**Product**
Indoor warehouse delivery robot: a self-driving carrier with a flat deck, an operator's screen and a raised laser scanner.

**Who needs it**
Integrators who equip warehouses with mixed traffic. People walk these routes with carts today.

**Carrying and moving**
- Payload 100 kg on a clear area of at least 500 × 400 mm, no higher than 420 mm
- At least 0.9 m/s; turns on the spot in a 1.0 m aisle
- Climbs 1 in 12 ramps fully loaded, and holds there without power
- Drive wheels keep their grip over 10 mm hollows
- Eight hours per charge at a mean 100 W

**Size and mass**
- At most 550 mm wide and 75 kg empty
- Passes a 2.1 m doorway

**Seeing**
- Low scan at shin height, at least 220 degrees wide
- High scan reaching at least 1.6 m, set by hand over at least 150 mm; it must not drop when released

**People**
- Screen and stop button between 0.8 and 1.3 m high
- Emergency stop to ISO 13850, within 0.5 m from full speed, level or down the ramp, even if power fails
- One person can push a dead robot away
- Empty, it stays down when pushed backward at the screen with 80 N

**Fits existing docks**
- 43.2 V, 6.5 A, for 38.4 V nominal batteries
- Two rear contact faces, 36 × 24 mm, 44 mm between centres, 260 mm above the floor, standing rearmost

**Environment and service**
- Dry indoor floors; a drink spilled on the deck must not reach the electronics
- Battery out with the robot on its wheels; electronics reachable with the scanner in place

**Making**
- 300 a year
- The maker is a sheet-metal fabricator: no press tools, and one small plastic mould at most

## Design

**What the ramp asks**

I start with the full load on the ramp. My own target is 60 kg empty. My sum of the pieces comes nearer 67 kg, still to be weighed, so I size with 67. Loaded, that is 167 × 9.81 × 0.083 = 136 N of slope, plus about 33 N of rolling resistance at 2%. Two driven wheels of 140 mm then need 169 × 0.07 / 2 = 5.9 N m each.

A hub motor rated 6 N m, with 15 N m peak, just does this and turns at 820 degrees per second, which is 1.0 m/s. A geared motor would have torque to spare, but it would reach into the middle of the chassis, where the battery belongs. The hub motor also holds a 7 N m spring-applied brake. The pair gives 14 / 0.07 = 200 N against the 136 N.

The aisle puts the drive axle near mid-length. The foremost point is the screen's lower edge, 432 mm ahead of the axle, and its corner sweeps a circle of about 878 mm. With the axle 250 mm further back, the sweep would exceed 1.3 m.

**Keeping the tyres pressed down**

Two drive wheels and four casters on a rigid frame lose grip in the first hollow. Springs alone would cure that, but 500 N of spring force would take three quarters of the empty robot's 657 N off the casters. I want grip that grows with the load.

So each side gets a rocker, with the hub motor ahead of its pivot and the rear caster behind it. The pivot lies 215 mm behind the axle, and the trailing caster touches the floor at 292 mm. The tyre therefore takes 77/292 = 26% of whatever the pivot carries. A 100 kg load centred 50 mm behind the axle adds about 158 N to the two tyres, for an estimated 509 N in all. The ramp then needs friction a little above 169/509 = 0.33, since the body's pull on the pivots lightens the tyres somewhat.

Pivots further forward would give the tyres more. But the body stands on the front casters and the pivots, and a load at the rear edge would tip it back sooner.

A spring on each rocker's nose, counted in that estimate, adds 105 N: 34 mm of compression at 3.1 N/mm. The rocker swings 3 degrees each way, which lets the tyre follow a hollow 13 mm deep. A rubber pad on the spring rod limits the drop and a rubber buffer limits the rise.

The tyre's centre stands 58 mm outboard of the rocker's, so it twists it. Two 4 mm side plates, a floor and a sloping bridge make a closed box. The motor's 16 mm axle lies in a milled aluminium block, and a cap on its flat takes the torque. Two dowels keep the block parallel to the pivot. The pivot is a C45 pin in flanged bronze bushes, with the hangers reamed in line after the frame is welded.

**A slot without pillars**

The low scanner needs an open band round the front. I leave a slot from 142 to 191 mm above the floor and close its back with a V-shaped liner. Only the scanner stands in front of the liner. The front cover hangs over the slot, held by two screws in the mast's foot and two in ears behind the liner. From the scanner's centre, the liner's inner corners limit the view to about 247 degrees.

**Keeping the mast from dropping**

A round telescopic tube would let the upper scanner turn and lose its heading. I use a rectangular box, 150 × 50 mm in 1.5 mm sheet, with a sleeve behind and around it on four PET strips. Four M6 screws clamp it through two slots, whose ends stop the 200 mm travel. At full height 216 mm of overlap remain.

With the screws slack, the sleeve and scanner weigh about 30 N. Two springs press a plastic bar on the sleeve with 66 N each. At a friction of 0.2 on two faces that gives 2 × 0.2 × 132 = 53 N, so the sleeve stays where it is.

The foot is an 8 mm flange with a welded collar and six M8 screws. An 80 N push at the screen, 633 mm above the collar, puts 51 N m into the box, whose section modulus is about 11,600 mm³: 4 MPa.

**How the shop makes it**

Nearly everything is laser-cut and folded steel: S235 in 2 to 4 mm for frame and rockers, DC01 in 1.2 to 2 mm for covers, battery drawer and mast. Tenons locate most of the frame's uprights in the 4 mm base plate, so the weld jig stays simple. Large radii on the covers are rolled. Each weldment is powder coated whole, and screw holes that must absorb weld scatter are 5.5 mm for M4.

Pins, rods and pivot tubes are turned; axle blocks and caps are milled. The one mould goes to the screen's ABS bezel, because the aerials can't work inside steel. Its two button holes are drilled afterwards, which saves a slide in the tool.

I buy motors, casters, scanners, cameras, computer, driver, screen and batteries. The power board and chassis controller are our own.

**Power, stop and cables**

A 38.4 V, 25 Ah lithium iron phosphate pack holds 960 Wh, or 9.6 hours at 100 W. The stop button makes the motors brake at 1.5 m/s². After one second a timer opens the drive relay without firmware, and the spring brakes hold. To move a dead robot, one presses stop and holds start; a small 24 V reserve battery then frees the brakes.

Motor leads leave through the hollow axles, loop forward and rise through grommets, so the rocker's swing bends a long loop. The mast's cables run inside it, and the upper scanner's branch hangs in a U that takes up the slide.

**Assembly and service**

The order is frame, rockers, casters, low sensors, electronics, battery, mast, head, covers, deck. Each rocker is pinned with its spring slack, then pressed home and secured from above.

The deck is the lid of the electronics. Eight screws free it, and its outline passes round the mast's foot. Sponge seals lie under its edge, and its rubber facing presses on the foot. The battery sits in a drawer that comes out at the rear: six panel screws, two plugs, two drawer screws.

**Check against the brief**

- Payload area: met, 515 × 452 mm between the mast's foot and the deck's raised stop, 373 mm high. Payload: about 300 N on each front caster, rated 80 kg; the deck itself is to be load-tested.
- Speed: met, 1.0 m/s. Aisle: met, 878 mm.
- Ramp: climbing takes 5.9 of the rated 6 N m by estimate, which leaves no margin for a higher rolling resistance, so it is to be tested; holding met, 200 against 136 N.
- Hollows: met, 13 mm with the casters trailing and 11 mm just after a reversal. On humps the buffer touches after 6.5 mm of rise at the axle.
- Eight hours: met on capacity, 9.6 h with a new pack; once it has aged below 83% of its capacity, it has to be replaced.
- Width 470 mm and height 1,820 mm at most: met. Mass: 67 kg by estimate, within the 75 kg, to be weighed.
- Low scan: met with the present scanner, 247 degrees; to be worked out again for the safety scanner. High scan: met, to about 1.8 m over 200 mm; holding when released is to be tested.
- Screen and stop button: met, between about 0.97 and 1.15 m.
- Stopping with power: 1/(2 × 1.5) = 0.33 m, to be tested. Down the ramp it takes a dry floor, with friction of about 0.6.
- Stopping after power loss: 0.42 m level plus the brakes' closing time, to be tested; missed down the ramp, where (200 − 136)/167 = 0.38 m/s² gives 1.3 m. Stronger brakes would pitch the empty robot harder. Still, each must give at least (167 + 136) × 0.07 / 2 = 10.6 N m, and more for its closing time. That means another hub motor, with which the empty robot's pitching, the tyres' grip and the freeing of the brakes by driver and reserve battery have to be tested.
- ISO 13850: a category 1 stop, to be assessed. Pushing a dead robot: to be tested.
- Push at the screen: about 100 N by estimate, to be tested.
- Dock: met; the two faces of 36 × 24 mm lie 44 mm between centres and 260 mm above the floor, and their line to the 38.4 V pack is fused at 10 A for the dock's 6.5 A. The contacts are rearmost, 4.8 mm proud of the panel round them.
- Spill: to be tested, above all where the two seals butt and at the rear panel's vents, which lie below the deck's edge and have no hood yet.
- Battery and electronics access: met.
- Making: no press tools and one mould, for a bezel of 200 × 157 mm, so met. For 300 a year, about six a week, the shop's hours have to be worked out.

Weak spots remain. Just after a reversal the casters point the wrong way, and the loaded ramp may then need friction near 0.6, as the stop down the ramp does. The tyres' grip has to be measured on the buyer's ramps; if it falls short, the rockers need stronger springs, as far as the push at the screen allows. A load of 100 kg centred more than about 300 mm behind the axle lifts the front, and the deck reaches back to 337 mm. So a 2 mm steel angle is welded across it, 50 mm from its rear edge. It stands 30 mm above the rubber, which ends there, and keeps loads off that end; 515 mm of length remain. The limit on the ramp has to be worked out before release. The scanners navigate but are not safety-rated, so protecting people needs its own assessment. The low one must become a safety scanner that triggers the stop; it is bigger and dearer, so the slot has to be worked out again, as has cover for reversing. The drive relay's footprint must be checked against its data sheet before boards are ordered.

**Weak brakes and a scanner that can't protect**

The model that follows still has both. Each can hurt someone, so each holds up the robot's release.

design.py (build123d, millimetres) builds the pieces and their assembly, and ends with product, the parts list, where each made piece names the folder of its shop programs. Its other words: bodies: what moves as one, the first standing still; joins: how the copies of a body hold; joints: a tree, each at 0 in the pose drawn; holds_by: the pair that keeps a setting, or hand, or load; stops: copies that meet at the end of a range; rolls: how it runs on the floor; springs: their two ends; order: each copy with the way it comes from, and how far; show: about six seconds of the product at work; along: threaded on before the wire is fixed; carries: the load of its use; yearly: how many are made in a year; spec: the ratings, loads, sizes and flows of such a product; drives: what moves each axis; tools: tool points with their payload; harnesses: wires and cables with their ends, holds and runs, cut to length. Part 1 of 4:

FILE: design.py
"""Warehouse delivery robot: a flat deck for 100 kg on two front casters and two rockers, each with a hub motor and a rear caster; it has a screen head and a telescoping lidar mast."""
import math

from build123d import *


# ---------------------------------------------------------------- sizes
SKIN, SHEET, BRACKET, PLATE, HEAVY = 1.2, 1.5, 2, 3, 4  # sheet gauges; folds have a radius of one thickness
CLEAR = {3: 3.4, 4: 4.5, 5: 5.5, 6: 6.6, 8: 9}  # ISO 273 clearance holes
FLOAT = 5.5  # an M4 hole that takes up the scatter of welding
CLINCH_HOLE, CLINCH_SHANK = {3: 4.2, 4: 5.4, 5: 6.4, 6: 8.7}, 0.9  # holes for self-clinching nuts
STANDOFF_HOLE = {3: 4.2, 4: 7.1}  # holes for self-clinching standoffs
SINK = 2.24  # ISO 10642 countersink, in screw diameters
TENON, TENON_H, TENON_PLAY = 12, 3.5, 0.2  # tenons locate the frame's pieces in slots of the base plate
PANEL_THREAD, PANEL_HOLE = 19, 19.2  # M19 x 1 panel parts: buttons, switch, charge socket, speaker


def both(*places):
    """Each place on the right, and its mirror image on the left."""
    return [(side * x, *rest) for x, *rest in places for side in (-1, 1)]


def grid(x, y, centre=(0, 0)):
    """The four corners of a hole pattern of x by y."""
    return [(centre[0] + i * x / 2, centre[1] + j * y / 2) for j in (-1, 1) for i in (-1, 1)]


# Body
HALF, FRONT, CORNER_R, SKIRT_R = 235, -352, 30, 22
REAR = 346  # the charging contacts stand 6 proud of it
BOW, BOW_X, BOW_R = 30, 125, 540
SKIRT_Z, SLOT_LOW, SLOT_HIGH, BODY_TOP = 92, 142, 191, 368
SEAM_Y, SEAM = -105, 1.5  # the front and rear covers meet where the slot ends
LINER_X, LINER_Y, LINER_END = 54, -276, 233
LINER_ANGLE = math.degrees(math.atan2(SEAM_Y - LINER_Y, LINER_END - LINER_X))
LINER_HOLES = ((-172, 183), (-115, 166), (115, 183), (172, 166))
LINER_TABS_X, ROOF_TABS_X, LINER_PLAY = (-200, -88, 88, 200), (-172, 172), 1
WINDOW, WINDOW_Z = (88, 21), 205.5
DECK_INSET, FACING_T = 9, 3
DECK_TOP = BODY_TOP + BRACKET
DECK_STOP, DECK_STOP_Y, DECK_STOP_R = (440, 34, 33), REAR - DECK_INSET - 50, 12  # it keeps loads off the deck's rear end, where 100 kg would lift the front casters
RIM_INSET, RIM_PLAY = 27, 1.5  # the shells' top rims slide in over the outriggers with this play
SEAL_INSET, SEAL_W, SEAL_T, SEAL_GAP = 8.5, 6, 4, 2.5  # soft sponge on the rims, squeezed to this gap by the deck's edge and the mast's foot
FOOT_PLAY, FACING_GRIP = 1, 0.3  # the deck clears the mast's foot, and its rubber facing presses on it
COVER_TOP = BODY_TOP - SEAL_GAP
RIM_SCREWS = both((25, -333))  # sunk in the mast foot, between its ribs
SKIRT_SCREWS = both((85, -325), (218, -170))
TAB_REACH, TAB_LEG, TAB_W, TAB_HOLE = 26, 18, 24, 17
REAR_TABS_Y = (100, 304)
HATCH_W, HATCH_H, SERVICE_LAP = 280, 240, 20  # the hatch is open to the lower edge, and passes battery drawer and port bracket
SERVICE_SCREWS = both(*[((HATCH_W + SERVICE_LAP) / 2, z) for z in (15, 130, 245)])
VENT, VENT_Z = (30, 4), 312
LIGHT, LIGHT_Y, LIGHT_Z = (320, 16), 100, 162
LIGHT_RIM, LIGHT_T, LIGHT_SOCKET_Y = 3, 9, 90

# Frame
BASE_Z = 128
BASE_TOP, FRAME_Z = BASE_Z + HEAVY, BODY_TOP - PLATE
RAIL_X, RAIL_Y, RAIL_L, RAIL_H, RAIL_W = 110, 2, 632, 40, 25
POSTS_W, POSTS_Y, POST_H = (50, 36), (-160, 320), FRAME_Z - RAIL_H - BASE_TOP
FLANGE_HOLE, DECK_SCREWS_Y = 15, (-302, -90, 90, 302)  # holes and tenons stand this far from the web of a rail or post
DECK_SCREWS = both(*[(RAIL_X + FLANGE_HOLE, RAIL_Y + y) for y in DECK_SCREWS_Y])
DECK_RIBS_Y, OUTRIGGERS_Y, OUTRIGGER_NOTCH = (-40, 130), (-270, -130, -70, 110, 290), 4
CROSS_Y, CROSS_H, CROSS_LIP = (-324, -221), 35, 25
HOUSING_L, HOUSING_W, HOUSING_H = 142, 56, 96
BASE_RIB, RIB_TENONS = (210, 20), (-25, -153)
GROMMET_HOLE, MAST_HOLE = 32, 40  # the plugs pass the grommets
BASE_GROMMETS = [*both((80, -72)), (0, -222)]

# Wheels
TRACK, WHEEL_D, TYRE_W, HUB_D, HUB_PROUD = 382, 140, 44, 80, 13
AXLE_Z = WHEEL_D / 2
AXLE_D, AXLE_FLAT = 16, 7  # the flat's height over the axis
RIM_D, RIM_BORE, TEETH, MAGNETS, COVER_PCD = 120, 108, 27, 30, 114
LEAD_PORT_D, LEAD_PORT_Z = 8, -12.5  # the motor's thirteen leads enter the hollow axle between bearing and stator
HALL_R, HALL_ARC_R, HALL_START = 48.5, 44, 17.5 * 360 / TEETH  # the Hall sensors lie 1.5 from the magnets' ends, each in line with a slot
CASTER_X, CASTER_Y, CASTER_D, CASTER_W, TRAIL, FORK_W = 160, -243, 100, 30, 32, 58
PAD_Y = 260  # the rear casters swivel just inside the rear shell
CASTER_PLATE, CASTER_PITCH = (92, 64), (74, 45)
CASTERS = both((CASTER_X, CASTER_Y), (CASTER_X, PAD_Y))
CASTER_SCREWS = [place for caster in CASTERS for place in grid(*CASTER_PITCH, caster)]

# Suspension: each side has a rocker, with the hub motor ahead of its pivot and the rear caster behind it, so that the payload presses the tyres
# The pivots lie close to the rear casters: the nose stays down with 100 kg centred as far back as y = 300, or 75 kg on the deck's rear edge
ARM_X, ARM_Z, HANGER_W = 133, 38, 62
GUARD_Y, GUARD_Z, GUARD_LEG = -90, 33, 48
ARM_W, ARM_NOSE, ARM_HEEL, PIVOT_Y, PIVOT_Z, SWING = 50, -56, 130, 215, 145, 3  # the tyre follows 13 up or down from the casters' plane
ARM_KNEE, ARM_SLOPE, BRIDGE = (40, 21), 33, (15, 165)  # the bridge lies on the arms' sloping back, from and to so far from their knee
FLOOR_TENONS_Y, BRIDGE_TENONS, WEB_TENONS_Z = (-30, 40, 110), (40, 140), (100, 170)
HANGER_FRONT, HANGER_BACK, HANGER_LEG, HANGER_ARCH = 102, 162, 32, 24
PAD_X, PAD_L = (ARM_X - ARM_W / 2, 207), 66  # the rear caster's pad
PIN_D, PIN_PLAY, PIN_HEAD_D, PIN_HEAD_H, PIN_FLATS, PIN_THREAD, PIN_LEAD = 12, 0.04, 18, 3, 14, 13, (0.3, 1.2)
PIN_L = HANGER_W  # the nut tightens on the pin's shoulder, and leaves the arm 0.9 of end play after coating
KEEPER, KEEPER_PLAY, EYE_MOUTH = (24, 10), 0.3, 13
TUBE_D, TUBE_BORE, TUBE_L = 20, 14, 50.8  # H7 seat for two 12 x 14 x 15 flanged bushes
BUSH_PRESS, BUSH_BORE = 0.04, 12.04  # E7 as sold; the press closes it to 12.01, which leaves 0.05 on the pin
BLOCK_W, BLOCK_L, BLOCK_H, CAP_H, SEAT_D = 34, 48, 33, 14.5, 16.06
CLAMP_SCREWS = grid(20, 32)
DOWEL_D, DOWEL_L, DOWEL_SLIP, DOWELS = 5, 12, 0.02, [(0, -17), (0, 17)]  # they hold the axle parallel to the pivot within 0.1 degree
DOWEL_PILOT = (4.8, 8.6)
ARM_TOP = ARM_Z + HEAVY
ROD_Y, ROD_END_Z, ROD_STUD = -40, 19, 10
ROD_D, ROD_L, ROD_NECK, ROD_STOP_Z, ROD_TIP, ROD_HOLE = 14, 62, 8, 149, 10, 40
DROP_PAD_D, DROP_PAD_T = 22, 3
SPRING_D, SPRING_WIRE, SPRING_COILS, SPRING_FREE = 20, 2.4, 20, 120  # 105 N as fitted and 64 N at the drop stop, for the tyre's grip
SPRING_L = BASE_Z - ARM_TOP
BUFFER_D, BUFFER_H = 20, 30

# Battery and electronics
BATTERY, BATTERY_Y, WELL_Z, PAD_T = (156, 300, 132), 130, 80, 3
FOAM_T, FOAM_SQUEEZE, FOAM_Y = 5, 1.6, 130
BATTERY_Z = WELL_Z + SHEET + PAD_T
WELL_W, WELL_L, WELL_FLANGE, STRAP_W = 161, 306, 28, 40
DRAWER_PLAY, DRAWER_Y, DRAWER_SCREW_X, RUNNER_W = 1, 330, 97, 15  # the tray is a drawer; its grip stops on two tabs
FLANGE_Z = BASE_Z - DRAWER_PLAY
DRAWER_GLIDE = (14, 352)
STRAP_SCREWS = [(0, -168), (0, 168)]
TRAY_Z, TRAY_HALF, TRAY_Y, TRAY_LIP = BASE_TOP + HOUSING_H, 226, (-133, 127), 12
TRAY_TOP = TRAY_Z + BRACKET
TRAY_SCREWS_Y = (-35, 35)
TRAY_SCREWS, TRAY_GROMMETS = both(*[(TRACK / 2, y) for y in TRAY_SCREWS_Y]), both((143, 64))
COMPUTER, COMPUTER_AT, COMPUTER_PITCH = (150, 104, 38), (0, -58), (162, 84)
DRIVER, DRIVER_AT, DRIVER_PITCH = (126, 98, 31), (0, 64), (138, 82)
UNIT_SCREWS = [*grid(*COMPUTER_PITCH, COMPUTER_AT), *grid(*DRIVER_PITCH, DRIVER_AT)]
SOCKET_Z = 18  # height of the sockets on computer and driver
LAN_X, USB_X, SERIAL_Y = (-55, -30, 55), (-5, 25), 20
PHASE_Y, HALL_Y, BRAKE_X, SUPPLY_X, CAN_X = -15, 15, 40, 14, -45
RESERVE, RESERVE_AT, RESERVE_LUGS = (36, 78, 48), (187, 138), [(0, -45), (0, 45)]  # 20 AAA cells, which free the brakes of a dead robot
RESERVE_SCREWS = [(RESERVE_AT[0] + x, RESERVE_AT[1] + y) for x, y in RESERVE_LUGS]
BATTERY_SOCKET, BATTERY_DATA = (-52, BATTERY[1] / 2, 100), (-30, BATTERY[1] / 2, 100)
PCB_T, PCB_R, PCB_Z = 1.6, 3, TRAY_Z + 8
POWER, POWER_AT, CONTROL, CONTROL_AT = (180, 120), (0, 212), (90, 80), (-142, -84)
POWER_HOLES = [(x, y) for y in (-55, 55) for x in (-85, 0, 85)]
SWITCH_PLUG, SWITCH_PEGS = (-60, 44), both((6.2, -6))  # Mega-Fit header
CONTROL_HOLES = grid(80, 70)
BOARD_SCREWS = [(at[0] + x, at[1] + y) for at, pattern in ((POWER_AT, POWER_HOLES), (CONTROL_AT, CONTROL_HOLES)) for x, y in pattern]
LINK_PINS = ("CANH", "CANL", "GND", "GND", "RUN", "PRECHARGE", "+5V", "+12V", "+12V", "VSENSE", "DRIVE_SENSE", "DOCK", "CABLE", "ENABLE")
MAST_PINS = ("+12V", "+12V", "+12V", "STOP", "START", "GND", "GND", "RUN", "GND", "GND")
CAN_PINS, SERIAL_PINS, LIGHT_PINS = ("CANH", "CANL", "GND"), ("TX", "RX", "GND"), ("+12V", "GND")
DRIVER_PINS, CHARGE_PINS = (*CAN_PINS, "RUN"), ("DOCK_IN", "GND", "CABLE_IN", "GND")
BRAKE_PINS, BRAKE_FEED_PINS, RESERVE_PINS, RELEASE_PINS = ("BRAKE", "GND"), ("BRAKE_FEED", "GND"), ("RESERVE", "GND"), ("RELEASE_FEED", "RELEASE")
FUSE_AT, FUSE_PITCH, FUSE_TAB = (12, 292), 56, 17
FUSE_SCREWS = [(FUSE_AT[0] + side * FUSE_PITCH / 2, FUSE_AT[1]) for side in (-1, 1)]

# Rear ports
PORT_Y, PORT_Z, PORT_W, PORT_H, SWITCH_X = POSTS_Y[1] + POSTS_W[1] / 2 + BRACKET, 260, 270, 58, 82
PORT_WINDOW = (202, 46)
SHELF_W, SHELF_Y, SHELF_TAB_Y, SHELF_GROMMET = 198, 131, 142, (-48, 310)
SHELF_SCREWS = both((ARM_X - HANGER_W / 2 - TAB_HOLE, SHELF_TAB_Y))
CONTACT_BLOCK, CONTACT, CONTACT_X, CONTACT_SUNK, CONTACT_R, CONTACT_SCREW_X = (120, 40, 11), (36, 24), 22, 1, 4, 51
POCKET_PLAY = 0.2

# Low sensors
LIDAR_Y, LIDAR_BASE, LIDAR_HEAD, CRADLE_W, CRADLE_Z = -312, 60, 43, 84, 89
LIDAR_Z, LIDAR_BASE_H, LIDAR_H = 109, 34, 80  # the scan is levelled with shims under the spacers
LIDAR_SCREWS, CRADLE_SCREWS = grid(48, 44), grid(112, 28)
LIDAR_LAN, LIDAR_SUPPLY = (8, LIDAR_BASE / 2, 9), (-10, LIDAR_BASE / 2, 9)
CAMERA, CAMERA_EAR, CAMERA_SCREW_X, CAMERA_Y = (80, 20, 18), 4, 45, -330
CAMERA_LEAD = (25, CAMERA[1] / 2, 9)
STAND_Y, STAND_SCREWS = -266, both((35, -250))

# Mast
MAST_W, MAST_D, MAST_Y = 150, 50, -287
MAST_FRONT, MAST_BACK = MAST_Y - MAST_D / 2, MAST_Y + MAST_D / 2
FOOT_W, FOOT_T, FOOT_Y, COLLAR_H, RIBS_X = 216, 8, (-342, -325, -228), 46, (-50, 0, 50)
FOOT_NOTCH = (32, 1, 2, 2)  # in the toe's lower edge: width, depth, height and corner radius
MAST_Z = BODY_TOP + FOOT_T
FOOT_SCREWS = both((93, -303), (93, -243), (32, -243))
MAST_TOP, MAST_WINDOW, MAST_WINDOW_Z = 1250, (110, 76, 15), 976
SLEEVE_W, SLEEVE_Z, SLEEVE_TOP, MAST_TRAVEL = 158, 934, 1628, 200
GLIDE, GLIDE_T, GLIDE_Z = (18, 200), 2, 1145
SLEEVE_D = MAST_D + 2 * (GLIDE_T + SKIN)
SLEEVE_FRONT_Z, SLEEVE_RETURN = 1120, 12  # the sleeve's front starts behind the head
LOCK_X, LOCK_PITCH, LOCK_BAR = 63, 150, (154, 40)
LOCKS = grid(2 * LOCK_X, LOCK_PITCH, (0, GLIDE_Z))
DRAGS, DRAG_BAR, DRAG_SHOULDER = both((LOCK_X, GLIDE_Z)), (154, 24), 20
DRAG_D, DRAG_WIRE, DRAG_COILS, DRAG_FREE = 10, 1.4, 4.5, 18  # 66 N each: about 55 N of drag against the upper mast's 30
DRAG_HEAD_Y = MAST_BACK - SHEET + CLINCH_SHANK + DRAG_SHOULDER
DRAG_L = round(DRAG_HEAD_Y - MAST_BACK - GLIDE_T - SKIN - PLATE, 1)
CAP_SCREWS = both((SLEEVE_W / 2 - SKIN - TAB_HOLE, 0))
TOP_D, TOP_BASE_H, TOP_BAND_H, TOP_LID_H = 83, 43, 43, 2
TOP_PORT_D, TOP_PORT_Z, TOP_PORT_Y = 22, 14, (75, 105)
TOP_Z = SLEEVE_TOP + HEAVY
TOP_SCREWS, TOP_LAN_X, TOP_SUPPLY_X = grid(54, 34), -7, 11

# Head: its own x runs across, y up the screen, z out of the screen
LEAN, HEAD_W, HEAD_H, HEAD_T, HEAD_R = 25, 200, 157, 44, 22
HEAD = Plane((0, -432, 985), (1, 0, 0), (0, -math.cos(math.radians(LEAN)), math.sin(math.radians(LEAN))))
BEZEL_T = HEAD_T - SHEET
BEZEL_WALL, DRAFT, BOSS_D, HEX_SPACER = 3, 1, 9, 30
LEDGE, LEDGE_PLAY = (120, 8), 0.3
BOSS_END = BEZEL_T - HEX_SPACER - SKIN
BOSSES = grid(172, 125, (0, HEAD_H / 2))
GLASS, GLASS_T, GLASS_R, GLASS_Y = (188, 104), 1.1, 7, 74
MODULE, MODULE_T = (165, 100), 7  # 7 inch display module
MODULE_SCREWS = grid(150, 50, (0, GLASS_Y))
TABLET, TABLET_Y, TABLET_DEEP = (110, 60), 68, BOSS_END + 6
TABLET_PITCH, TABLET_LAN, TABLET_SUPPLY, TABLET_SOUND, TABLET_RADIO = (102, 52), (28, -12), (-30, 8), (-30, -12), both((44, -12))
AERIALS = both((45, 12))
RIBBON_Y = GLASS_Y - MODULE[1] / 2 + 2  # the display's socket lies open below the bracket and the tablet board
BUTTON_X, BUTTON_DEEP, STOP_D, STOP_H, START_D, START_H = 40, 23, 30, 22, 25, 11
BUTTON_L, STOP_TRAVEL, START_TRAVEL = 30, 4, 2
POD_NOSE, POD_BROW_Z, POD_FLOOR_Z, CHEEK_Z = -428, 968, 931, 874
POD_KNEE = POD_NOSE + POD_BROW_Z - POD_FLOOR_Z  # the camera looks 45 degrees down
POD_FACE = Plane((0, (POD_NOSE + POD_KNEE) / 2, (POD_BROW_Z + POD_FLOOR_Z) / 2), (1, 0, 0), (0, -1, -1))
POD_PANE = (122, 37)
POD_INSIDE = MAST_W - 2 * SHEET
POD_TOP_Z, POD_RELIEF, POD_RELIEF_Z, POD_CAMERA_DEEP = 1098, 5, 1014, 19  # the sleeve slides down into the relief
SPEAKER_D, SPEAKER_H, SPEAKER_Y = 40, 19, -337


# ---------------------------------------------------------------- sketches and features that many pieces share
def outline(*corners):
    """A flat face through corners (x, y) or (x, y, radius)."""
    with BuildSketch() as face:
        Polygon(*[corner[:2] for corner in corners], align=None)
        for x, y, radius in (corner for corner in corners if len(corner) == 3):
            fillet(face.vertices().sort_by_distance((x, y, 0))[0], radius)
    return face.sketch


def panel(width, height, radius, at=(0, 0)):
    """A rectangle with round corners."""
    with BuildSketch() as face:
        with Locations(at):
            RectangleRounded(width, height, radius)
    return face.sketch


def slot(length, width, at=(0, 0), turn=0):
    """A slot with round ends."""
    with BuildSketch() as face:
        with Locations(at):
            SlotOverall(length, width, rotation=turn)
    return face.sketch


def beside(path, distance):
    """The path that runs at this distance to the left of the given one."""
    ways = [(Vector(b) - Vector(a)).normalized() for a, b in zip(path, path[1:])]
    lefts = [Vector(-way.Y, way.X) for way in ways]
    moved = [Vector(p) + (a + b) * (distance / (1 + a.dot(b))) for p, a, b in zip(path, lefts[:1] + lefts, lefts + lefts[-1:])]
    return [(p.X, p.Y) for p in moved]


def bent(path, t, radii=None):
    """The section of a sheet of thickness t that lies to the left of the path and is bent at its corners; radii are inside radii."""
    far = beside(path, t)
    near_corners, far_corners = [], []
    for k, radius in enumerate(radii or [t] * (len(path) - 2), 1):
        a, b, c = map(Vector, path[k - 1:k + 2])
        turns_left = (b - a).cross(c - b).Z > 0
        near_corners.append((*path[k], radius + t if turns_left else radius))
        far_corners.append((*far[k], radius if turns_left else radius + t))
    return outline(path[0], *near_corners, path[-1], far[-1], *far_corners[::-1], far[0])


def channel(width, leg, t):
    """A bent channel with its back on the x axis; the legs point to +y, or to -y if negative."""
    path = [(-width / 2, leg), (-width / 2, 0), (width / 2, 0), (width / 2, leg)]
    return bent(path if leg > 0 else path[::-1], t)


FRONT_PATH = [(-HALF, SEAM_Y), (-HALF, FRONT + BOW), (-BOW_X, FRONT), (BOW_X, FRONT), (HALF, FRONT + BOW), (HALF, SEAM_Y)]
REAR_PATH = [(HALF, SEAM_Y + SEAM), (HALF, REAR), (-HALF, REAR), (-HALF, SEAM_Y + SEAM)]
LINER_PATH = [(-LINER_END, SEAM_Y), (-LINER_X, LINER_Y), (LINER_X, LINER_Y), (LINER_END, SEAM_Y)]


def front_corners(inset, corner=CORNER_R):
    """The body's front outline, set in by inset."""
    path = beside(FRONT_PATH, inset)
    return [path[0], *[(*p, max(r - inset, 8)) for p, r in zip(path[1:-1], (corner, BOW_R, BOW_R, corner))], path[-1]]


def rear_corners(inset):
    """The body's rear outline, set in by inset."""
    path = beside(REAR_PATH, inset)
    return [path[0], *[(*p, max(CORNER_R - inset, 8)) for p in path[1:-1]], path[-1]]


def plan(inset):
    """The body seen from above, set in by inset."""
    return outline(*front_corners(inset)[1:-1], *rear_corners(inset)[1:-1])


def deck_outline(play):
    """The deck reaches round the mast's foot with this play, and so lifts off while the mast stands."""
    tongue, ear, heel = MAST_W / 2 + PLATE + play, FOOT_W / 2 + play, FOOT_Y[2] + play
    half = [(tongue, FRONT), (tongue, FOOT_Y[1] - play, 4 - play), (ear, FOOT_Y[1] - play, 10 + play), (ear, heel, 10 + play)]
    return plan(DECK_INSET) - outline(*half, *[(-x, *rest) for x, *rest in half[::-1]])


def liner_face(x, z):
    """The liner's front face at x, with z pointing into the slot."""
    y = LINER_Y + (abs(x) - LINER_X) * math.tan(math.radians(LINER_ANGLE))
    return Plane(Pos(x, y, z) * Rot(0, 0, math.copysign(LINER_ANGLE, x)) * Rot(90, 0, 0))


def button_seat(x):
    """The bezel's drafted top wall at a button, in the head's frame."""
    y = HEAD_H - (BEZEL_T - BUTTON_DEEP) * math.tan(math.radians(DRAFT))
    return Pos(x, y, -BUTTON_DEEP) * Rot(DRAFT - 90, 0, 0)


def on_head(x, y, z):
    """A point of the head in the product's frame."""
    return tuple(HEAD.from_local_coords((x, y, z)))


def holes(places, d, face=Plane.XY, reach=8):
    """Through holes in the wall that lies at this face."""
    with Locations(face), Locations(*places):
        Cylinder(d / 2, 2 * reach, mode=Mode.SUBTRACT)


def sunk_holes(places, screw, top):
    """Holes for ISO 10642 screws, countersunk in the face at z = top."""
    with Locations(*[(x, y, top) for x, y in places]):
        CounterSinkHole(CLEAR[screw] / 2, SINK * screw / 2, counter_sink_angle=90)


def cut(sketch, face=Plane.XY, reach=8):
    """An opening through the wall that lies at this face."""
    extrude(face * sketch, reach, both=True, mode=Mode.SUBTRACT)


def block(size, at=(0, 0, 0), mode=Mode.ADD):
    """A box that stands on the given point."""
    with Locations(at):
        Box(*size, align=(Align.CENTER, Align.CENTER, Align.MIN), mode=mode)


def post(d, z0, z1, places=((0, 0),), mode=Mode.ADD):
    """Cylinders from z0 to z1."""
    with Locations(*[(x, y, (z0 + z1) / 2) for x, y in places]):
        Cylinder(d / 2, abs(z1 - z0), mode=mode)


def leg_tenons(width, z):
    """A tenon on each leg of an upright channel of 2 mm sheet."""
    for at in both(((width - BRACKET) / 2, FLANGE_HOLE, z)):
        block((BRACKET, TENON, TENON_H), at)


def tenon_slots(width, at):
    """Slots in the base plate for two tenons whose outer faces stand this far apart."""
    for x in (-1, 1):
        block((HEAVY, TENON + TENON_PLAY, HEAVY), at * Pos(x * (width + TENON_PLAY - HEAVY) / 2, 0), Mode.SUBTRACT)


def hexagon(flats, z0, z1, mode=Mode.ADD):
    """A hexagon from z0 to z1."""
    with BuildSketch(Plane.XY.offset(z0)) as face:
        RegularPolygon(flats / 2, 6, major_radius=False)
    extrude(face.sketch, z1 - z0, mode=mode)


def turned(*corners):
    """A body of revolution about z through corners (r, z) or (r, z, radius)."""
    revolve(Plane.XZ * outline(*corners), Axis.Z)


def socket(at, out, width, height, depth):
    """The cavity of a unit's socket, from the middle of its mouth inward."""
    across = (0, 1, 0) if out[0] else (1, 0, 0)
    extrude(Plane(at, across, out) * panel(width, height, 0.2), -depth, mode=Mode.SUBTRACT)


def rj45_socket(at, out):
    """An IEC 60603-7 jack, with the notch for the plug's latch."""
    socket(at, out, 11.9, 6.9, 13)
    socket(Vector(at) + ((0, 4.5, 0) if out[2] else (0, 0, 4.5)), out, 6.2, 3.5, 13)


def xt60_socket(at):
    """It faces the rear."""
    socket(at, (0, 1, 0), 16, 8.6, 8)
    with Locations(Plane(at, (1, 0, 0), (0, 1, 0))):
        post(4.5, -8, -0.5, both((3.6, 0)))


# ---------------------------------------------------------------- frame
def make_base_plate():
    bay, bay_front, notch = WELL_W / 2 + DRAWER_PLAY, BATTERY_Y - WELL_L / 2, STRAP_W / 2 + 2.5
    half = [(notch, bay_front - WELL_FLANGE, 4), (notch, bay_front), (bay, bay_front, 4), (bay, DRAWER_Y + 3), (bay + 6, REAR)]
    inner, outer, wide, pad = ARM_X - (HANGER_W + TENON_PLAY) / 2, ARM_X + (HANGER_W + TENON_PLAY) / 2, PAD_X[1] + 4, PAD_L / 2 + 4
    rocker = [(inner, HANGER_FRONT), (outer, HANGER_FRONT), (outer, PAD_Y - pad, 8), (wide, PAD_Y - pad, 6), (wide, PAD_Y + pad, 6), (inner, PAD_Y + pad, 6)]
    with BuildPart() as part:
        extrude(plan(3), HEAVY)
        cut(outline(*half, *[(-x, *rest) for x, *rest in half[::-1]]))  # the battery's bay is open to the rear
        for side in (-1, 1):
            cut(panel(TYRE_W + 8, HOUSING_L - 16, 4, (side * TRACK / 2, 0)))
            cut(outline(*[(side * x, *rest) for x, *rest in rocker[::side]]))  # its front end locates the hanger
            tenon_slots(HANGER_W, Pos(side * ARM_X, GUARD_Y + FLANGE_HOLE))
            tenon_slots(HOUSING_L, Pos(side * TRACK / 2, 0) * Rot(0, 0, 90))
            for width, y in zip(POSTS_W, POSTS_Y):
                tenon_slots(width, Pos(side * (RAIL_X + FLANGE_HOLE), y) * Rot(0, 0, 90))
            for y in RIB_TENONS:
                block((HEAVY + TENON_PLAY, TENON + TENON_PLAY, HEAVY), (side * RAIL_X, GUARD_Y + y, 0), Mode.SUBTRACT)
        cut(panel(LIDAR_BASE + 4, LIDAR_BASE + 24, 3, (0, LIDAR_Y - 10)))
        holes(BASE_GROMMETS, GROMMET_HOLE)
        holes([(x, y) for x, y in CASTER_SCREWS if y < 0] + both((ARM_X, 0)), CLINCH_HOLE[6])
        holes(both((ARM_X, ROD_Y)), ROD_NECK + 5)
        holes(SKIRT_SCREWS + LINER_SCREWS + REAR_TAB_SCREWS, FLOAT)
        holes(ROOF_SCREWS, 9)  # the front cover's screws and their driver pass these
        holes([(x, LIDAR_Y + y) for x, y in CRADLE_SCREWS] + STAND_SCREWS + RESERVE_SCREWS, 4)
    return part.part


def make_base_rib():
    """It runs forward from the spring guard, and takes the front caster's load back to the post."""
    length, depth = BASE_RIB
    with BuildPart() as part:
        extrude(Plane.YZ * outline((0, 0), (-length, 0), (-length, -5), (50 - length, -depth, 20), (0, -depth)), HEAVY / 2, both=True)
        for y in RIB_TENONS:
            block((HEAVY, TENON, TENON_H), (0, y, 0))
    return part.part


def make_post(width=POSTS_W[0]):
    with BuildPart() as part:
        extrude(channel(width, RAIL_W, BRACKET), POST_H)
        leg_tenons(width, -TENON_H)
    return part.part


def make_rear_post():
    """It stands behind the caster pad, and carries the port bracket."""
    with BuildPart() as part:
        add(make_post(POSTS_W[1]))
        holes([(FLANGE_HOLE, PORT_Z - BASE_TOP)], CLINCH_HOLE[4], Plane.YZ, POSTS_W[1])
    return part.part


def make_rail():
    with BuildPart() as part:
        extrude(Plane.XZ * bent([(RAIL_W, RAIL_H), (0, RAIL_H), (0, 0), (RAIL_W, 0)], BRACKET), RAIL_L / 2, both=True)
        holes([(FLANGE_HOLE, y) for y in DECK_SCREWS_Y], CLINCH_HOLE[5], Plane.XY.offset(RAIL_H))
    return part.part


def make_crossmember():
    front, back = CROSS_Y
    with BuildPart() as part:
        extrude(Plane.YZ * bent([(back + CROSS_LIP, PLATE - CROSS_H), (back, PLATE - CROSS_H), (back, 0), (front, 0), (front, -CROSS_H)], PLATE), RAIL_X, both=True)
        holes(FOOT_SCREWS, 10.5)  # pilots of DIN 929 M8 weld nuts
        holes([(0, MAST_Y)], MAST_HOLE)
    return part.part


def make_upper_frame():
    with BuildPart() as part:
        extrude(plan(RIM_INSET + 1), PLATE)
        block((2 * (RAIL_X + RAIL_W), -2 * FRONT, PLATE), mode=Mode.INTERSECT)
        cut(panel(2 * (RAIL_X - BRACKET), 495, 15, (0, 42)))  # boards and units are reached through it
        for at in both(*[(RAIL_X + RAIL_W, y, 0) for y in OUTRIGGERS_Y]):
            block((2 * OUTRIGGER_NOTCH + TENON_PLAY, PLATE + TENON_PLAY, PLATE), at, Mode.SUBTRACT)
        holes(FOOT_SCREWS, CLEAR[8])
        holes([(0, MAST_Y)], MAST_HOLE)
        holes(DECK_SCREWS, CLEAR[6])
    return part.part


def make_outrigger():
    """It stands in a rail and a notch of the upper frame, and carries the deck's edge; the cover's rim slides in over its step."""
    web, mouth, step, tip, low = RAIL_X + BRACKET, RAIL_X + RAIL_W + 1, HALF - RIM_INSET - 1, HALF - DECK_INSET, BRACKET + 0.6 - RAIL_H
    tongue, ledge = RAIL_X + RAIL_W - OUTRIGGER_NOTCH, COVER_TOP - SHEET - RIM_PLAY - FRAME_Z
    with BuildPart() as part:
        side = outline((web, low + 3), (web + 3, low), (mouth, low), (tip, -8, 3), (tip, ledge), (step, ledge), (step, PLATE),
                       (tongue, PLATE), (tongue, 0.5), (mouth, 0.5), (mouth, -BRACKET), (web + 3, -BRACKET), (web, -BRACKET - 3))
        extrude(Plane.XZ * side, PLATE / 2, both=True)
    return part.part


def make_wheel_housing():
    with BuildPart() as part:
        extrude(Plane.YZ * channel(HOUSING_L, -HOUSING_H, PLATE), HOUSING_W / 2, both=True)
        for end in (-1, 1):
            block((TENON, PLATE, TENON_H), (0, end * (HOUSING_L - PLATE) / 2, -HOUSING_H - TENON_H))
        holes([(0, y) for y in TRAY_SCREWS_Y], CLINCH_HOLE[4])
    return part.part


def make_hanger():
    """A pair of them stands in the base plate, and reaches back to hold the pivot pin; its origin lies under its leg's rear edge, level with the plate's top."""
    front, eye = HANGER_FRONT - HANGER_BACK, (PIVOT_Y - HANGER_BACK, PIVOT_Z - BASE_TOP)
    toe, tip = front - 20, eye[0] + 16
    with BuildPart() as part:
        side = outline((0, POST_H), (-HANGER_LEG, POST_H), (-HANGER_LEG, 72, 20), (toe, 10, 5), (toe, 0), (front, 0), (front, -HEAVY),
                       (eye[0] + 2, -HEAVY), (tip, 6, 8), (tip, eye[1] + 20, 8), (0, 82, 20))
        extrude(Plane.YZ * side, HEAVY / 2, both=True)
        for z in WEB_TENONS_Z:
            block((HEAVY, HEAVY, TENON + TENON_PLAY), (0, -HEAVY / 2, z), Mode.SUBTRACT)
        holes([eye], PIN_D, Plane.YZ)
        chamfer(part.edges().filter_by(lambda edge: edge.is_closed), (EYE_MOUTH - PIN_D) / 2)
    return part.part


def make_hanger_web():
    """It joins a pair of hangers over the rocker, and carries the rail."""
    width = HANGER_W - 2 * HEAVY
    with BuildPart() as part:
        block((width, HEAVY, POST_H - HANGER_ARCH), (0, -HEAVY / 2, HANGER_ARCH))
        for z in WEB_TENONS_Z:
            block((width + 2 * TENON_H, HEAVY, TENON), (0, -HEAVY / 2, z))
    return part.part


def make_pin_keeper():
    """It lies against a flat of the pin's head, so that the pin can't turn in the hanger."""
    with BuildPart() as part:
        extrude(panel(*KEEPER, 1), PLATE)
    return part.part


# ---------------------------------------------------------------- suspension
def make_spring_guard():
    """It stands round the rocker's nose and spring."""
    with BuildPart() as part:
        extrude(channel(HANGER_W, GUARD_LEG, BRACKET), BASE_Z - GUARD_Z)
        leg_tenons(HANGER_W, BASE_Z - GUARD_Z)
    return part.part


ON_SLOPE = Pos(0, *ARM_KNEE) * Rot(ARM_SLOPE, 0, 0)  # y runs up the swing arm's back


def make_swing_arm():
    """A pair of them makes a rocker. Its origin lies under the axle; it rises over the caster's sweep to the pivot, and stands on the caster pad."""
    rise, seat, (knee, wall) = PIVOT_Z - ARM_Z, BASE_TOP - ARM_Z, ARM_KNEE
    belly, crest, step, tail = seat - 8, rise + TUBE_D, PAD_Y - PAD_L / 2 - TENON_PLAY, PAD_Y + PAD_L / 2 - 4
    shoulder = knee + (crest - wall) / math.tan(math.radians(ARM_SLOPE))
    with BuildPart() as part:
        side = outline((ARM_NOSE, 0), (ARM_HEEL, 0), (PIVOT_Y - 10, belly, 15), (step, belly), (step, seat), (tail, seat), (tail, seat + 8, 3),
                       (step + 8, crest, 30), (shoulder, crest, 30), (knee, wall, 30), (ARM_NOSE, wall, 4))
        extrude(Plane.YZ * side, HEAVY / 2, both=True)
        block((HEAVY, TENON, TENON_H), (0, PAD_Y, seat - TENON_H))
        for y in FLOOR_TENONS_Y:
            block((HEAVY, TENON + TENON_PLAY, HEAVY), (0, y, 0), Mode.SUBTRACT)
        for along in BRIDGE_TENONS:
            block((HEAVY, TENON + TENON_PLAY, 2 * PLATE), ON_SLOPE * Pos(0, along, -PLATE), Mode.SUBTRACT)
        holes([(PIVOT_Y, rise)], TUBE_D + 0.2, Plane.YZ)
    return part.part


def make_arm_bridge():
    """It closes the rocker to a box, against the twist of the overhung tyre."""
    width, (start, end) = ARM_W - 2 * HEAVY, BRIDGE
    with BuildPart() as part:
        block((width, end - start, PLATE), (0, (start + end) / 2, -PLATE))
        for along in BRIDGE_TENONS:
            block((width + 2 * TENON_H, TENON, PLATE), (0, along, -PLATE))
    return part.part


def make_arm_floor():
    """It lies between a pair of swing arms, and carries axle block, spring rod and spring. Its origin lies under the axle."""
    width = ARM_W - 2 * HEAVY
    with BuildPart() as part:
        block((width, ARM_HEEL - ARM_NOSE, HEAVY), (0, (ARM_HEEL + ARM_NOSE) / 2, 0))
        for y in FLOOR_TENONS_Y:
            block((width + 2 * TENON_H, TENON, HEAVY), (0, y, 0))
        holes([(0, ROD_Y)], ROD_STUD + 0.4)
        holes(CLAMP_SCREWS, CLEAR[6])
        holes(DOWELS, DOWEL_D + DOWEL_SLIP)
    return part.part


def make_caster_pad():
    """Its origin lies on the caster's swivel axis; the swing arms' tenons stand in its notch and its slot."""
    inner, outer = (x - CASTER_X for x in PAD_X)
    with BuildPart() as part:
        extrude(panel(outer - inner, PAD_L, 8, ((inner + outer) / 2, 0)), HEAVY)
        for x in (inner + HEAVY / 2, inner + ARM_W - HEAVY / 2):
            block((HEAVY + 2 * TENON_PLAY, TENON + TENON_PLAY, HEAVY), (x, 0, 0), Mode.SUBTRACT)
        holes(grid(*CASTER_PITCH), CLINCH_HOLE[6])
    return part.part


def make_pivot_tube():
    with BuildPart() as part:
        post(TUBE_D, 0, TUBE_L)
        post(TUBE_BORE, 0, TUBE_L, mode=Mode.SUBTRACT)
        chamfer(part.edges().filter_by(GeomType.CIRCLE).group_by(SortBy.RADIUS)[0], 0.5)
    return part.part


def make_pivot_pin():
    """The head bears on z = 0; the far end is threaded M8."""
    r, end = (PIN_D - PIN_PLAY) / 2, PIN_L + PIN_THREAD
    with BuildPart() as part:
        turned((0, -PIN_HEAD_H), (PIN_HEAD_D / 2, -PIN_HEAD_H), (PIN_HEAD_D / 2, 0), (r, 0), (r, PIN_L - PIN_LEAD[1]), (r - PIN_LEAD[0], PIN_L), (4, PIN_L), (4, end - 1), (3, end), (0, end))
        for at in both((PIN_FLATS / 2 + 2, 0, -PIN_HEAD_H)):
            block((4, PIN_HEAD_D, PIN_HEAD_H), at, Mode.SUBTRACT)
    return part.part


def make_spring_rod():
    """It stands on the arm floor, z = 0, by an M10 stud, and so rises with the tyre. Its neck passes the base plate and ends in M6; a tommy bar holds it by the cross hole."""
    r, stud, neck, end, stop = ROD_D / 2, ROD_STUD / 2, ROD_NECK / 2, ROD_END_Z - ARM_TOP, ROD_STOP_Z - ARM_TOP
    with BuildPart() as part:
        turned((0, end), (stud - 1, end), (stud, end + 1), (stud, 0), (r, 0), (r, ROD_L), (neck, ROD_L + r - neck), (neck, stop),
               (3, stop), (3, stop + ROD_TIP - 0.7), (2.3, stop + ROD_TIP), (0, stop + ROD_TIP))
        holes([(0, ROD_HOLE)], 4.2, Plane.YZ)
    return part.part


def make_spring():
    with BuildPart() as part:
        post(SPRING_D, 0, SPRING_L)
        post(SPRING_D - 2 * SPRING_WIRE, 0, SPRING_L, mode=Mode.SUBTRACT)
    return part.part


def make_axle_block():
    with BuildPart() as part:
        block((BLOCK_W, BLOCK_L, BLOCK_H))
        cut(slot(3 * SEAT_D, SEAT_D, (0, AXLE_Z - ARM_TOP + SEAT_D), 90), Plane.YZ, BLOCK_W)
        holes(CLAMP_SCREWS, CLEAR[6], reach=BLOCK_H)
        post(DOWEL_PILOT[0], 0, DOWEL_PILOT[1], DOWELS, Mode.SUBTRACT)
        post(DOWEL_D, 0, DOWEL_L - HEAVY, DOWELS, Mode.SUBTRACT)
    return part.part


def make_axle_cap():
    """It bears on the axle's flat, 2 clear of the block."""
    with BuildPart() as part:
        block((BLOCK_W, BLOCK_L, CAP_H))
        holes(CLAMP_SCREWS, 6, reach=CAP_H)
    return part.part


# ---------------------------------------------------------------- covers and deck
def make_skirt():
    with BuildPart() as part:
        extrude(bent(FRONT_PATH, SKIN, [r - SKIN for r in (SKIRT_R, BOW_R, BOW_R, SKIRT_R)]), SLOT_LOW - SKIRT_Z)
    return part.part


def make_slot_floor():
    with BuildPart() as part:
        extrude(outline(*front_corners(SKIN, SKIRT_R)), SKIN)
        edge = beside(LINER_PATH, -LINER_PLAY)
        cut(outline(*edge, (HALF, edge[-1][1]), (HALF, 0), (-HALF, 0), (-HALF, edge[0][1])))
        cut(panel(LIDAR_BASE + 2, LIDAR_BASE + 2, 4, (0, LIDAR_Y)))
        holes(SKIRT_SCREWS, STANDOFF_HOLE[4])
    return part.part


def make_slot_liner():
    with BuildPart() as part:
        extrude(bent(LINER_PATH, SKIN), SLOT_HIGH - LINER_PLAY - BASE_TOP)
        for x, z in LINER_HOLES:
            holes([(0, 0)], 3.2, liner_face(x, z - BASE_TOP))
    return part.part


def make_slot_roof():
    """It reaches back over the liner's top edge, and is screwed to the liner by two ears."""
    with BuildPart() as part:
        extrude(outline(*front_corners(SKIN), (LINER_END - 6, SEAM_Y), (LINER_X - 2, LINER_Y + 4, 5), (2 - LINER_X, LINER_Y + 4, 5), (6 - LINER_END, SEAM_Y)), SKIN)
        for tab in ROOF_TABS:
            extrude(Pos(0, 0, -SLOT_HIGH) * tab * panel(2 * TAB_REACH, TAB_W, 4), -SKIN)
        holes(ROOF_SCREWS, CLINCH_HOLE[4])
    return part.part


def make_front_shell():
    with BuildPart() as part:
        extrude(bent(FRONT_PATH, SKIN, [r - SKIN for r in (CORNER_R, BOW_R, BOW_R, CORNER_R)]), COVER_TOP - SLOT_HIGH)
        cut(slot(*WINDOW, (0, WINDOW_Z - SLOT_HIGH)), Plane.XZ.offset(-FRONT))
    return part.part


def make_rear_shell():
    back = Plane.XZ.offset(-REAR)
    with BuildPart() as part:
        extrude(bent(REAR_PATH, SKIN, [CORNER_R - SKIN] * 2), COVER_TOP - SKIRT_Z)
        cut(panel(HATCH_W, 2 * HATCH_H, 8), back)
        holes(SERVICE_SCREWS, CLINCH_HOLE[4], back)
        cut(slot(LIGHT[0] + 0.6, LIGHT[1] + 0.6, (LIGHT_Y, LIGHT_Z - SKIRT_Z)), Plane.YZ, HALF + 1)
    return part.part


def make_front_rim():
    with BuildPart() as part:
        extrude(outline(*front_corners(SKIN), *front_corners(RIM_INSET)[::-1]), SHEET)
        holes(RIM_SCREWS, STANDOFF_HOLE[4])  # only these two standoffs touch the mast's foot
    return part.part


def make_rear_rim():
    with BuildPart() as part:
        extrude(outline(*rear_corners(SKIN), *rear_corners(RIM_INSET)[::-1]), SHEET)
    return part.part


def make_tab():
    """A small angle: its back, on x = 0, is welded to a cover or the frame; its foot takes an M4 clinch nut, or lets a screw through."""
    with BuildPart() as part:
        extrude(Plane.XZ * bent([(0, TAB_LEG), (0, 0), (TAB_REACH, 0)], BRACKET), TAB_W / 2, both=True)
        holes([(TAB_HOLE, 0)], CLINCH_HOLE[4])
    return part.part


def make_service_panel():
    """Its origin lies on its lower edge."""
    height = HATCH_H + SERVICE_LAP
    with BuildPart() as part:
        with BuildSketch():
            RectangleRounded(HATCH_W + 2 * SERVICE_LAP, height, 8, align=(Align.CENTER, Align.MIN))
            with Locations((0, PORT_Z - SKIRT_Z)):
                RectangleRounded(*PORT_WINDOW, 8, mode=Mode.SUBTRACT)
            with Locations((0, VENT_Z - SKIRT_Z)), GridLocations(12, 0, 17, 1):  # vents over the power board
                SlotOverall(*VENT, rotation=90, mode=Mode.SUBTRACT)
        extrude(amount=SKIN)
        holes(SERVICE_SCREWS, CLEAR[4])
    return part.part


def make_deck():
    with BuildPart() as part:
        extrude(deck_outline(FOOT_PLAY), BRACKET)
        holes(DECK_SCREWS, CLEAR[6])
    return part.part


def make_deck_rib():
    with BuildPart() as part:
        extrude(Plane.YZ * channel(40, -15, BRACKET), RAIL_X - 6, both=True)
    return part.part


def make_deck_stop():
    """An angle across the deck; its foot points rearward, and leaves room for the heads of the rear deck screws."""
    width, depth, height = DECK_STOP
    with BuildPart() as part:
        extrude(Plane.YZ * bent([(0, height), (0, 0), (depth, 0)], BRACKET), width / 2, both=True)
        fillet(part.edges().filter_by(Axis.Y).group_by(Axis.Z)[-1], DECK_STOP_R)
        holes([(x, y - DECK_STOP_Y) for x, y in DECK_SCREWS if y > DECK_STOP_Y], 13)
    return part.part


def make_deck_facing():
    """It ends 0.5 ahead of the deck's stop."""
    with BuildPart() as part:
        extrude(deck_outline(-FACING_GRIP), FACING_T)
        block((2 * HALF, 100, FACING_T), (0, DECK_STOP_Y + 49.5, 0), Mode.SUBTRACT)
        holes([(x, y) for x, y in DECK_SCREWS if y < DECK_STOP_Y], 11)  # the screws' heads lie in these, below the surface
    return part.part


def make_chassis_window():
    with BuildPart() as part:
        extrude(panel(WINDOW[0] + 14, WINDOW[1] + 10, 3, (0, 3)), SHEET)
    return part.part


# ---------------------------------------------------------------- trays and brackets
def make_battery_tray():
    """A drawer: its side flanges run on the base plate, its front flange hooks under it, and its rear flange ends in a grip with two ears."""
    depth, end, grip, runner = FLANGE_Z - WELL_Z - SHEET, WELL_L / 2, DRAWER_Y - BATTERY_Y, BASE_TOP + GLIDE_T - WELL_Z
    side, screw_z, ear = WELL_W / 2, BASE_Z - TAB_HOLE - WELL_Z, 9
    with BuildPart() as part:
        hat = [(-end - WELL_FLANGE, depth), (-end, depth), (-end, 0), (end, 0), (end, depth), (grip, depth), (grip, screw_z)]
        extrude(Plane.YZ * bent(hat, SHEET), side - 3 * SHEET, both=True)
        hat = [(-side - RUNNER_W, runner), (-side, runner), (-side, 0), (side, 0), (side, runner), (side + RUNNER_W, runner)]
        extrude(Plane.XZ * bent(hat, SHEET), end - 3 * SHEET, both=True)
        extrude(Plane.XZ.offset(-grip) * panel(2 * (DRAWER_SCREW_X + ear), 2 * ear, 4, (0, screw_z)), -SHEET)
        holes(both((DRAWER_SCREW_X, screw_z)), FLOAT, Plane.XZ.offset(-grip))
        holes(STRAP_SCREWS, CLINCH_HOLE[5], Plane.XY.offset(depth))
    return part.part


def make_drawer_glide():
    with BuildPart() as part:
        extrude(panel(*DRAWER_GLIDE, 3), GLIDE_T)
    return part.part


def make_battery_strap():
    rise, end, tip = BATTERY_Z + BATTERY[2] + FOAM_T - FOAM_SQUEEZE - FLANGE_Z, BATTERY[1] / 2 + 0.5, WELL_L / 2 + WELL_FLANGE - 3
    with BuildPart() as part:
        extrude(Plane.YZ * bent([(-tip, 0), (-end, 0), (-end, rise), (end, rise), (end, 0), (tip, 0)], BRACKET), STRAP_W / 2, both=True)
        holes(STRAP_SCREWS, CLEAR[6])
    return part.part


def make_battery_pad():
    with BuildPart() as part:
        extrude(panel(STRAP_W, BATTERY[1] - 20, 3), PAD_T)
    return part.part


def make_strap_pad():
    with BuildPart() as part:
        extrude(panel(STRAP_W, 30, 3), FOAM_T)
    return part.part


def make_electronics_tray():
    front, back = TRAY_Y
    relief = 3 * BRACKET
    with BuildPart() as part:
        extrude(Plane.YZ * bent([(front + BRACKET, BRACKET - TRAY_LIP), (front + BRACKET, 0), (back, 0), (back, TRAY_LIP)], BRACKET), TRAY_HALF - relief, both=True)  # the battery passes under the rear lip
        extrude(Plane.XZ.offset(relief - back) * Pos(0, BRACKET) * channel(2 * TRAY_HALF, -TRAY_LIP, BRACKET), back - front - 2 * relief)
        holes(TRAY_SCREWS, FLOAT)
        holes(TRAY_GROMMETS, GROMMET_HOLE)
        holes(UNIT_SCREWS, CLINCH_HOLE[4])
        holes(CONTROL_HOLES, STANDOFF_HOLE[3], Pos(CONTROL_AT))
    return part.part

def make_lidar_cradle():
    depth, side = BASE_Z - CRADLE_Z - BRACKET, CRADLE_W / 2
    with BuildPart() as part:
        hat = [(-side - 22, depth), (-side, depth), (-side, 0), (side, 0), (side, depth), (side + 22, depth)]
        extrude(Plane.XZ * bent(hat, BRACKET), 28, both=True)
        holes(LIDAR_SCREWS, CLEAR[3])
        holes(CRADLE_SCREWS, FLOAT, Plane.XY.offset(depth))
    return part.part


def make_camera_stand():
    """It rises behind the liner and reaches forward over the slot's roof."""
    shelf, eye = SLOT_HIGH + 3 - BASE_TOP, WINDOW_Z - BASE_TOP
    with BuildPart() as part:
        extrude(Plane.YZ * bent([(CAMERA_Y, eye + 10), (CAMERA_Y, shelf), (STAND_Y, shelf), (STAND_Y, 0), (STAND_Y + 24, 0)], BRACKET), 52, both=True)
        holes(STAND_SCREWS, CLEAR[4])
        holes(both((CAMERA_SCREW_X, eye)), CLINCH_HOLE[3], Plane.XZ.offset(-CAMERA_Y))
    return part.part


def make_port_bracket():
    """A shelf over the battery for power board and fuse; its rear wall holds contacts, switch and socket, and bears on the rear posts."""
    face, z, relief = Plane.XZ.offset(-PORT_Y), PORT_Z - TRAY_Z, 3 * BRACKET
    with BuildPart() as part:
        extrude(Plane.YZ * bent([(SHELF_Y, 0), (PORT_Y, 0), (PORT_Y, PORT_H)], BRACKET), SHELF_W / 2 - relief, both=True)
        extrude(face.offset(relief) * Pos(0, BRACKET) * channel(SHELF_W, -TRAY_LIP, BRACKET), PORT_Y - relief - HANGER_BACK)
        extrude(face * panel(PORT_W, PORT_H - 10, 4, (0, PORT_H / 2 + 5)), BRACKET)
        holes(SHELF_SCREWS, FLOAT)
        holes(POWER_HOLES, STANDOFF_HOLE[3], Pos(POWER_AT))
        holes(FUSE_SCREWS, CLINCH_HOLE[4])
        holes([SHELF_GROMMET], GROMMET_HOLE)
        holes(both((RAIL_X + FLANGE_HOLE, z)), FLOAT, face)
        holes(both((SWITCH_X, z)), PANEL_HOLE, face)
        holes(both((CONTACT_SCREW_X, z)), CLINCH_HOLE[4], face)
        cut(panel(76, 30, 4, (0, z)), face)
    return part.part


def make_contact_block():
    t = CONTACT_BLOCK[2]
    with BuildPart() as part:
        block(CONTACT_BLOCK)
        for at in both((CONTACT_X, 0)):
            cut(panel(CONTACT[0] + 2 * POCKET_PLAY, CONTACT[1] + 2 * POCKET_PLAY, CONTACT_R, at), Plane.XY.offset(t), CONTACT_SUNK)
        holes(both((CONTACT_X, 0)), CLEAR[4], reach=t)
        sunk_holes(both((CONTACT_SCREW_X, 0)), 4, t)
    return part.part


def make_contact_strip():
    with BuildPart() as part:
        extrude(panel(*CONTACT, CONTACT_R), BRACKET)
        holes([(0, 0)], 4)  # for a self-clinching M4 stud
    return part.part


def make_power_board():
    with BuildPart() as part:
        extrude(panel(*POWER, PCB_R), PCB_T)
        holes(POWER_HOLES, 3.2)
        holes(SWITCH_PEGS, 3, Pos(SWITCH_PLUG))
    return part.part


def make_controller_board():
    with BuildPart() as part:
        extrude(panel(*CONTROL, PCB_R), PCB_T)
        holes(CONTROL_HOLES, 3.2)
    return part.part


# ---------------------------------------------------------------- mast
def make_foot_flange(milled=True):
    toe, ear, heel = FOOT_Y
    half = [(MAST_W / 2 + PLATE, toe, 4), (MAST_W / 2 + PLATE, ear, 4), (FOOT_W / 2, ear, 10), (FOOT_W / 2, heel, 10)]
    with BuildPart() as part:
        extrude(outline(*half, *[(-x, y, r) for x, y, r in half[::-1]]), FOOT_T)
        holes([(0, MAST_Y)], MAST_HOLE + 5)
        sunk_holes(FOOT_SCREWS, 8, FOOT_T)
        sunk_holes(RIM_SCREWS, 4, FOOT_T)
        if milled:
            width, depth, height, radius = FOOT_NOTCH
            cut(panel(width, 10, radius, (0, toe + depth - 5)), reach=height)
    return part.part


def make_collar_half():
    with BuildPart() as part:
        extrude(channel(MAST_W + 2 * PLATE + 0.6, MAST_D / 2 + PLATE, PLATE), COLLAR_H)
    return part.part


def make_foot_rib():
    with BuildPart() as part:
        extrude(Plane.YZ * outline((0, 4), (0, COLLAR_H - 1), (-3, COLLAR_H - 1), (-25, 3), (-25, 0), (-4, 0)), PLATE / 2, both=True)
    return part.part


def make_mast_front():
    with BuildPart() as part:
        extrude(channel(MAST_W, MAST_D / 2, SHEET), MAST_TOP - MAST_Z)
        cut(panel(*MAST_WINDOW, (0, MAST_WINDOW_Z - MAST_Z)), Plane.XZ)  # cable way into the pod
    return part.part


def make_mast_back():
    with BuildPart() as part:
        extrude(channel(MAST_W, -MAST_D / 2, SHEET), MAST_TOP - MAST_Z)
        holes([(x, z - MAST_Z) for x, z in LOCKS], CLINCH_HOLE[6], Plane.XZ)
        holes([(x, z - MAST_Z) for x, z in DRAGS], CLINCH_HOLE[5], Plane.XZ)
    return part.part


def make_glide_strip():
    with BuildPart() as part:
        extrude(panel(*GLIDE, 3), GLIDE_T)
        holes([(0, -LOCK_PITCH / 2), (0, 0), (0, LOCK_PITCH / 2)], CLEAR[6])
    return part.part


def make_sleeve_back():
    """The slots' ends meet the lock screws at both ends of the travel."""
    length, step = SLEEVE_TOP - SLEEVE_Z, SLEEVE_FRONT_Z - SLEEVE_Z
    edge, seam = -(MAST_D + GLIDE_T + SKIN), SLEEVE_RETURN - SLEEVE_D
    with BuildPart() as part:
        extrude(channel(SLEEVE_W, -SLEEVE_D, SKIN), length)
        side = outline((1, 0), (1, length), (seam, length), (seam, step), (edge, step), (edge, 0, 15))
        extrude(Plane.YZ * side, SLEEVE_W, both=True, mode=Mode.INTERSECT)
        for at in both((LOCK_X, GLIDE_Z - SLEEVE_Z)):
            cut(slot(LOCK_PITCH + MAST_TRAVEL + 6, CLEAR[6], at, 90), Plane.XZ)
    return part.part


def make_sleeve_front():
    with BuildPart() as part:
        extrude(channel(SLEEVE_W, SLEEVE_RETURN, SKIN), SLEEVE_TOP - SLEEVE_FRONT_Z)
    return part.part


def make_lock_bar():
    """It clamps the sleeve across its slots, and takes the screws' pull to the sleeve's corners."""
    with BuildPart() as part:
        extrude(panel(*LOCK_BAR, 5), PLATE)
        holes(both((LOCK_X, 0)), CLEAR[6])
    return part.part


def make_drag_bar():
    """Two springs press it on the sleeve, which so stays up while the lock screws are slack."""
    with BuildPart() as part:
        extrude(panel(*DRAG_BAR, 5), PLATE)
        holes(both((LOCK_X, 0)), CLEAR[6])
    return part.part


def make_drag_spring():
    with BuildPart() as part:
        post(DRAG_D, 0, DRAG_L)
        post(DRAG_D - 2 * DRAG_WIRE, 0, DRAG_L, mode=Mode.SUBTRACT)
    return part.part


def make_top_cap():
    with BuildPart() as part:
        with BuildSketch() as face:
            RectangleRounded(SLEEVE_W, SLEEVE_D, 2 * SKIN)
            Circle(TOP_D / 2 + 1)
            fillet(face.vertices().filter_by(lambda v: abs(v.X) < TOP_D / 2 and abs(abs(v.Y) - SLEEVE_D / 2) < 0.01), 4)
        extrude(amount=HEAVY)
        cut(panel(38, 20, 4))  # the lidar's plugs pass it
        holes(TOP_SCREWS, 4.3)
        sunk_holes(CAP_SCREWS, 4, HEAVY)
    return part.part


# ---------------------------------------------------------------- head; the pod's pieces have their origin on the mast's face, at the pod's floor
def on_pod(y, z, *radius):
    return (y - MAST_FRONT, z - POD_FLOOR_Z, *radius)


def under_bezel(y):
    """The height that clears the bezel's underside at y."""
    return HEAD.origin.Z - 0.5 - (y - HEAD.origin.Y) * math.tan(math.radians(LEAN))


HEEL = on_head(0, -0.5, -HEAD_T)[1:]
POD_TOP_Y = HEEL[0] + (POD_TOP_Z - HEEL[1]) * math.tan(math.radians(LEAN))


def make_pod_cheek():
    root, back = MAST_FRONT + 0.4, MAST_FRONT - POD_RELIEF  # the root meets the mast's round corner
    corners = [(root, CHEEK_Z), (root, POD_RELIEF_Z), (back, POD_RELIEF_Z, 2), (back, POD_TOP_Z), (POD_TOP_Y, POD_TOP_Z), HEEL,
               (POD_NOSE, under_bezel(POD_NOSE)), (POD_NOSE, POD_BROW_Z, 2 * SHEET), (POD_KNEE, POD_FLOOR_Z), (MAST_FRONT - 2, CHEEK_Z)]
    with BuildPart() as part:
        extrude(Plane.YZ * outline(*[on_pod(*corner) for corner in corners]), SHEET / 2, both=True)
    return part.part


def make_pod_chin():
    path = [(POD_NOSE, under_bezel(POD_NOSE + SHEET)), (POD_NOSE, POD_BROW_Z), (POD_KNEE, POD_FLOOR_Z), (MAST_FRONT, POD_FLOOR_Z)]
    with BuildPart() as part:
        extrude(Plane.YZ * bent([on_pod(*corner) for corner in path], SHEET), POD_INSIDE / 2, both=True)
        cut(panel(POD_PANE[0] - 14, POD_PANE[1] - 11, 3), Plane((0, *on_pod(POD_FACE.origin.Y, POD_FACE.origin.Z)), POD_FACE.x_dir, POD_FACE.z_dir), 3)
        holes([(0, SPEAKER_Y - MAST_FRONT)], PANEL_HOLE)
    return part.part


def make_pod_roof():
    with BuildPart() as part:
        block((POD_INSIDE, MAST_FRONT - POD_RELIEF - POD_TOP_Y, SHEET))
    return part.part


def make_camera_bar():
    with BuildPart() as part:
        block((POD_INSIDE, 14, BRACKET))
        holes(both((CAMERA_SCREW_X, 0)), CLINCH_HOLE[3])
    return part.part
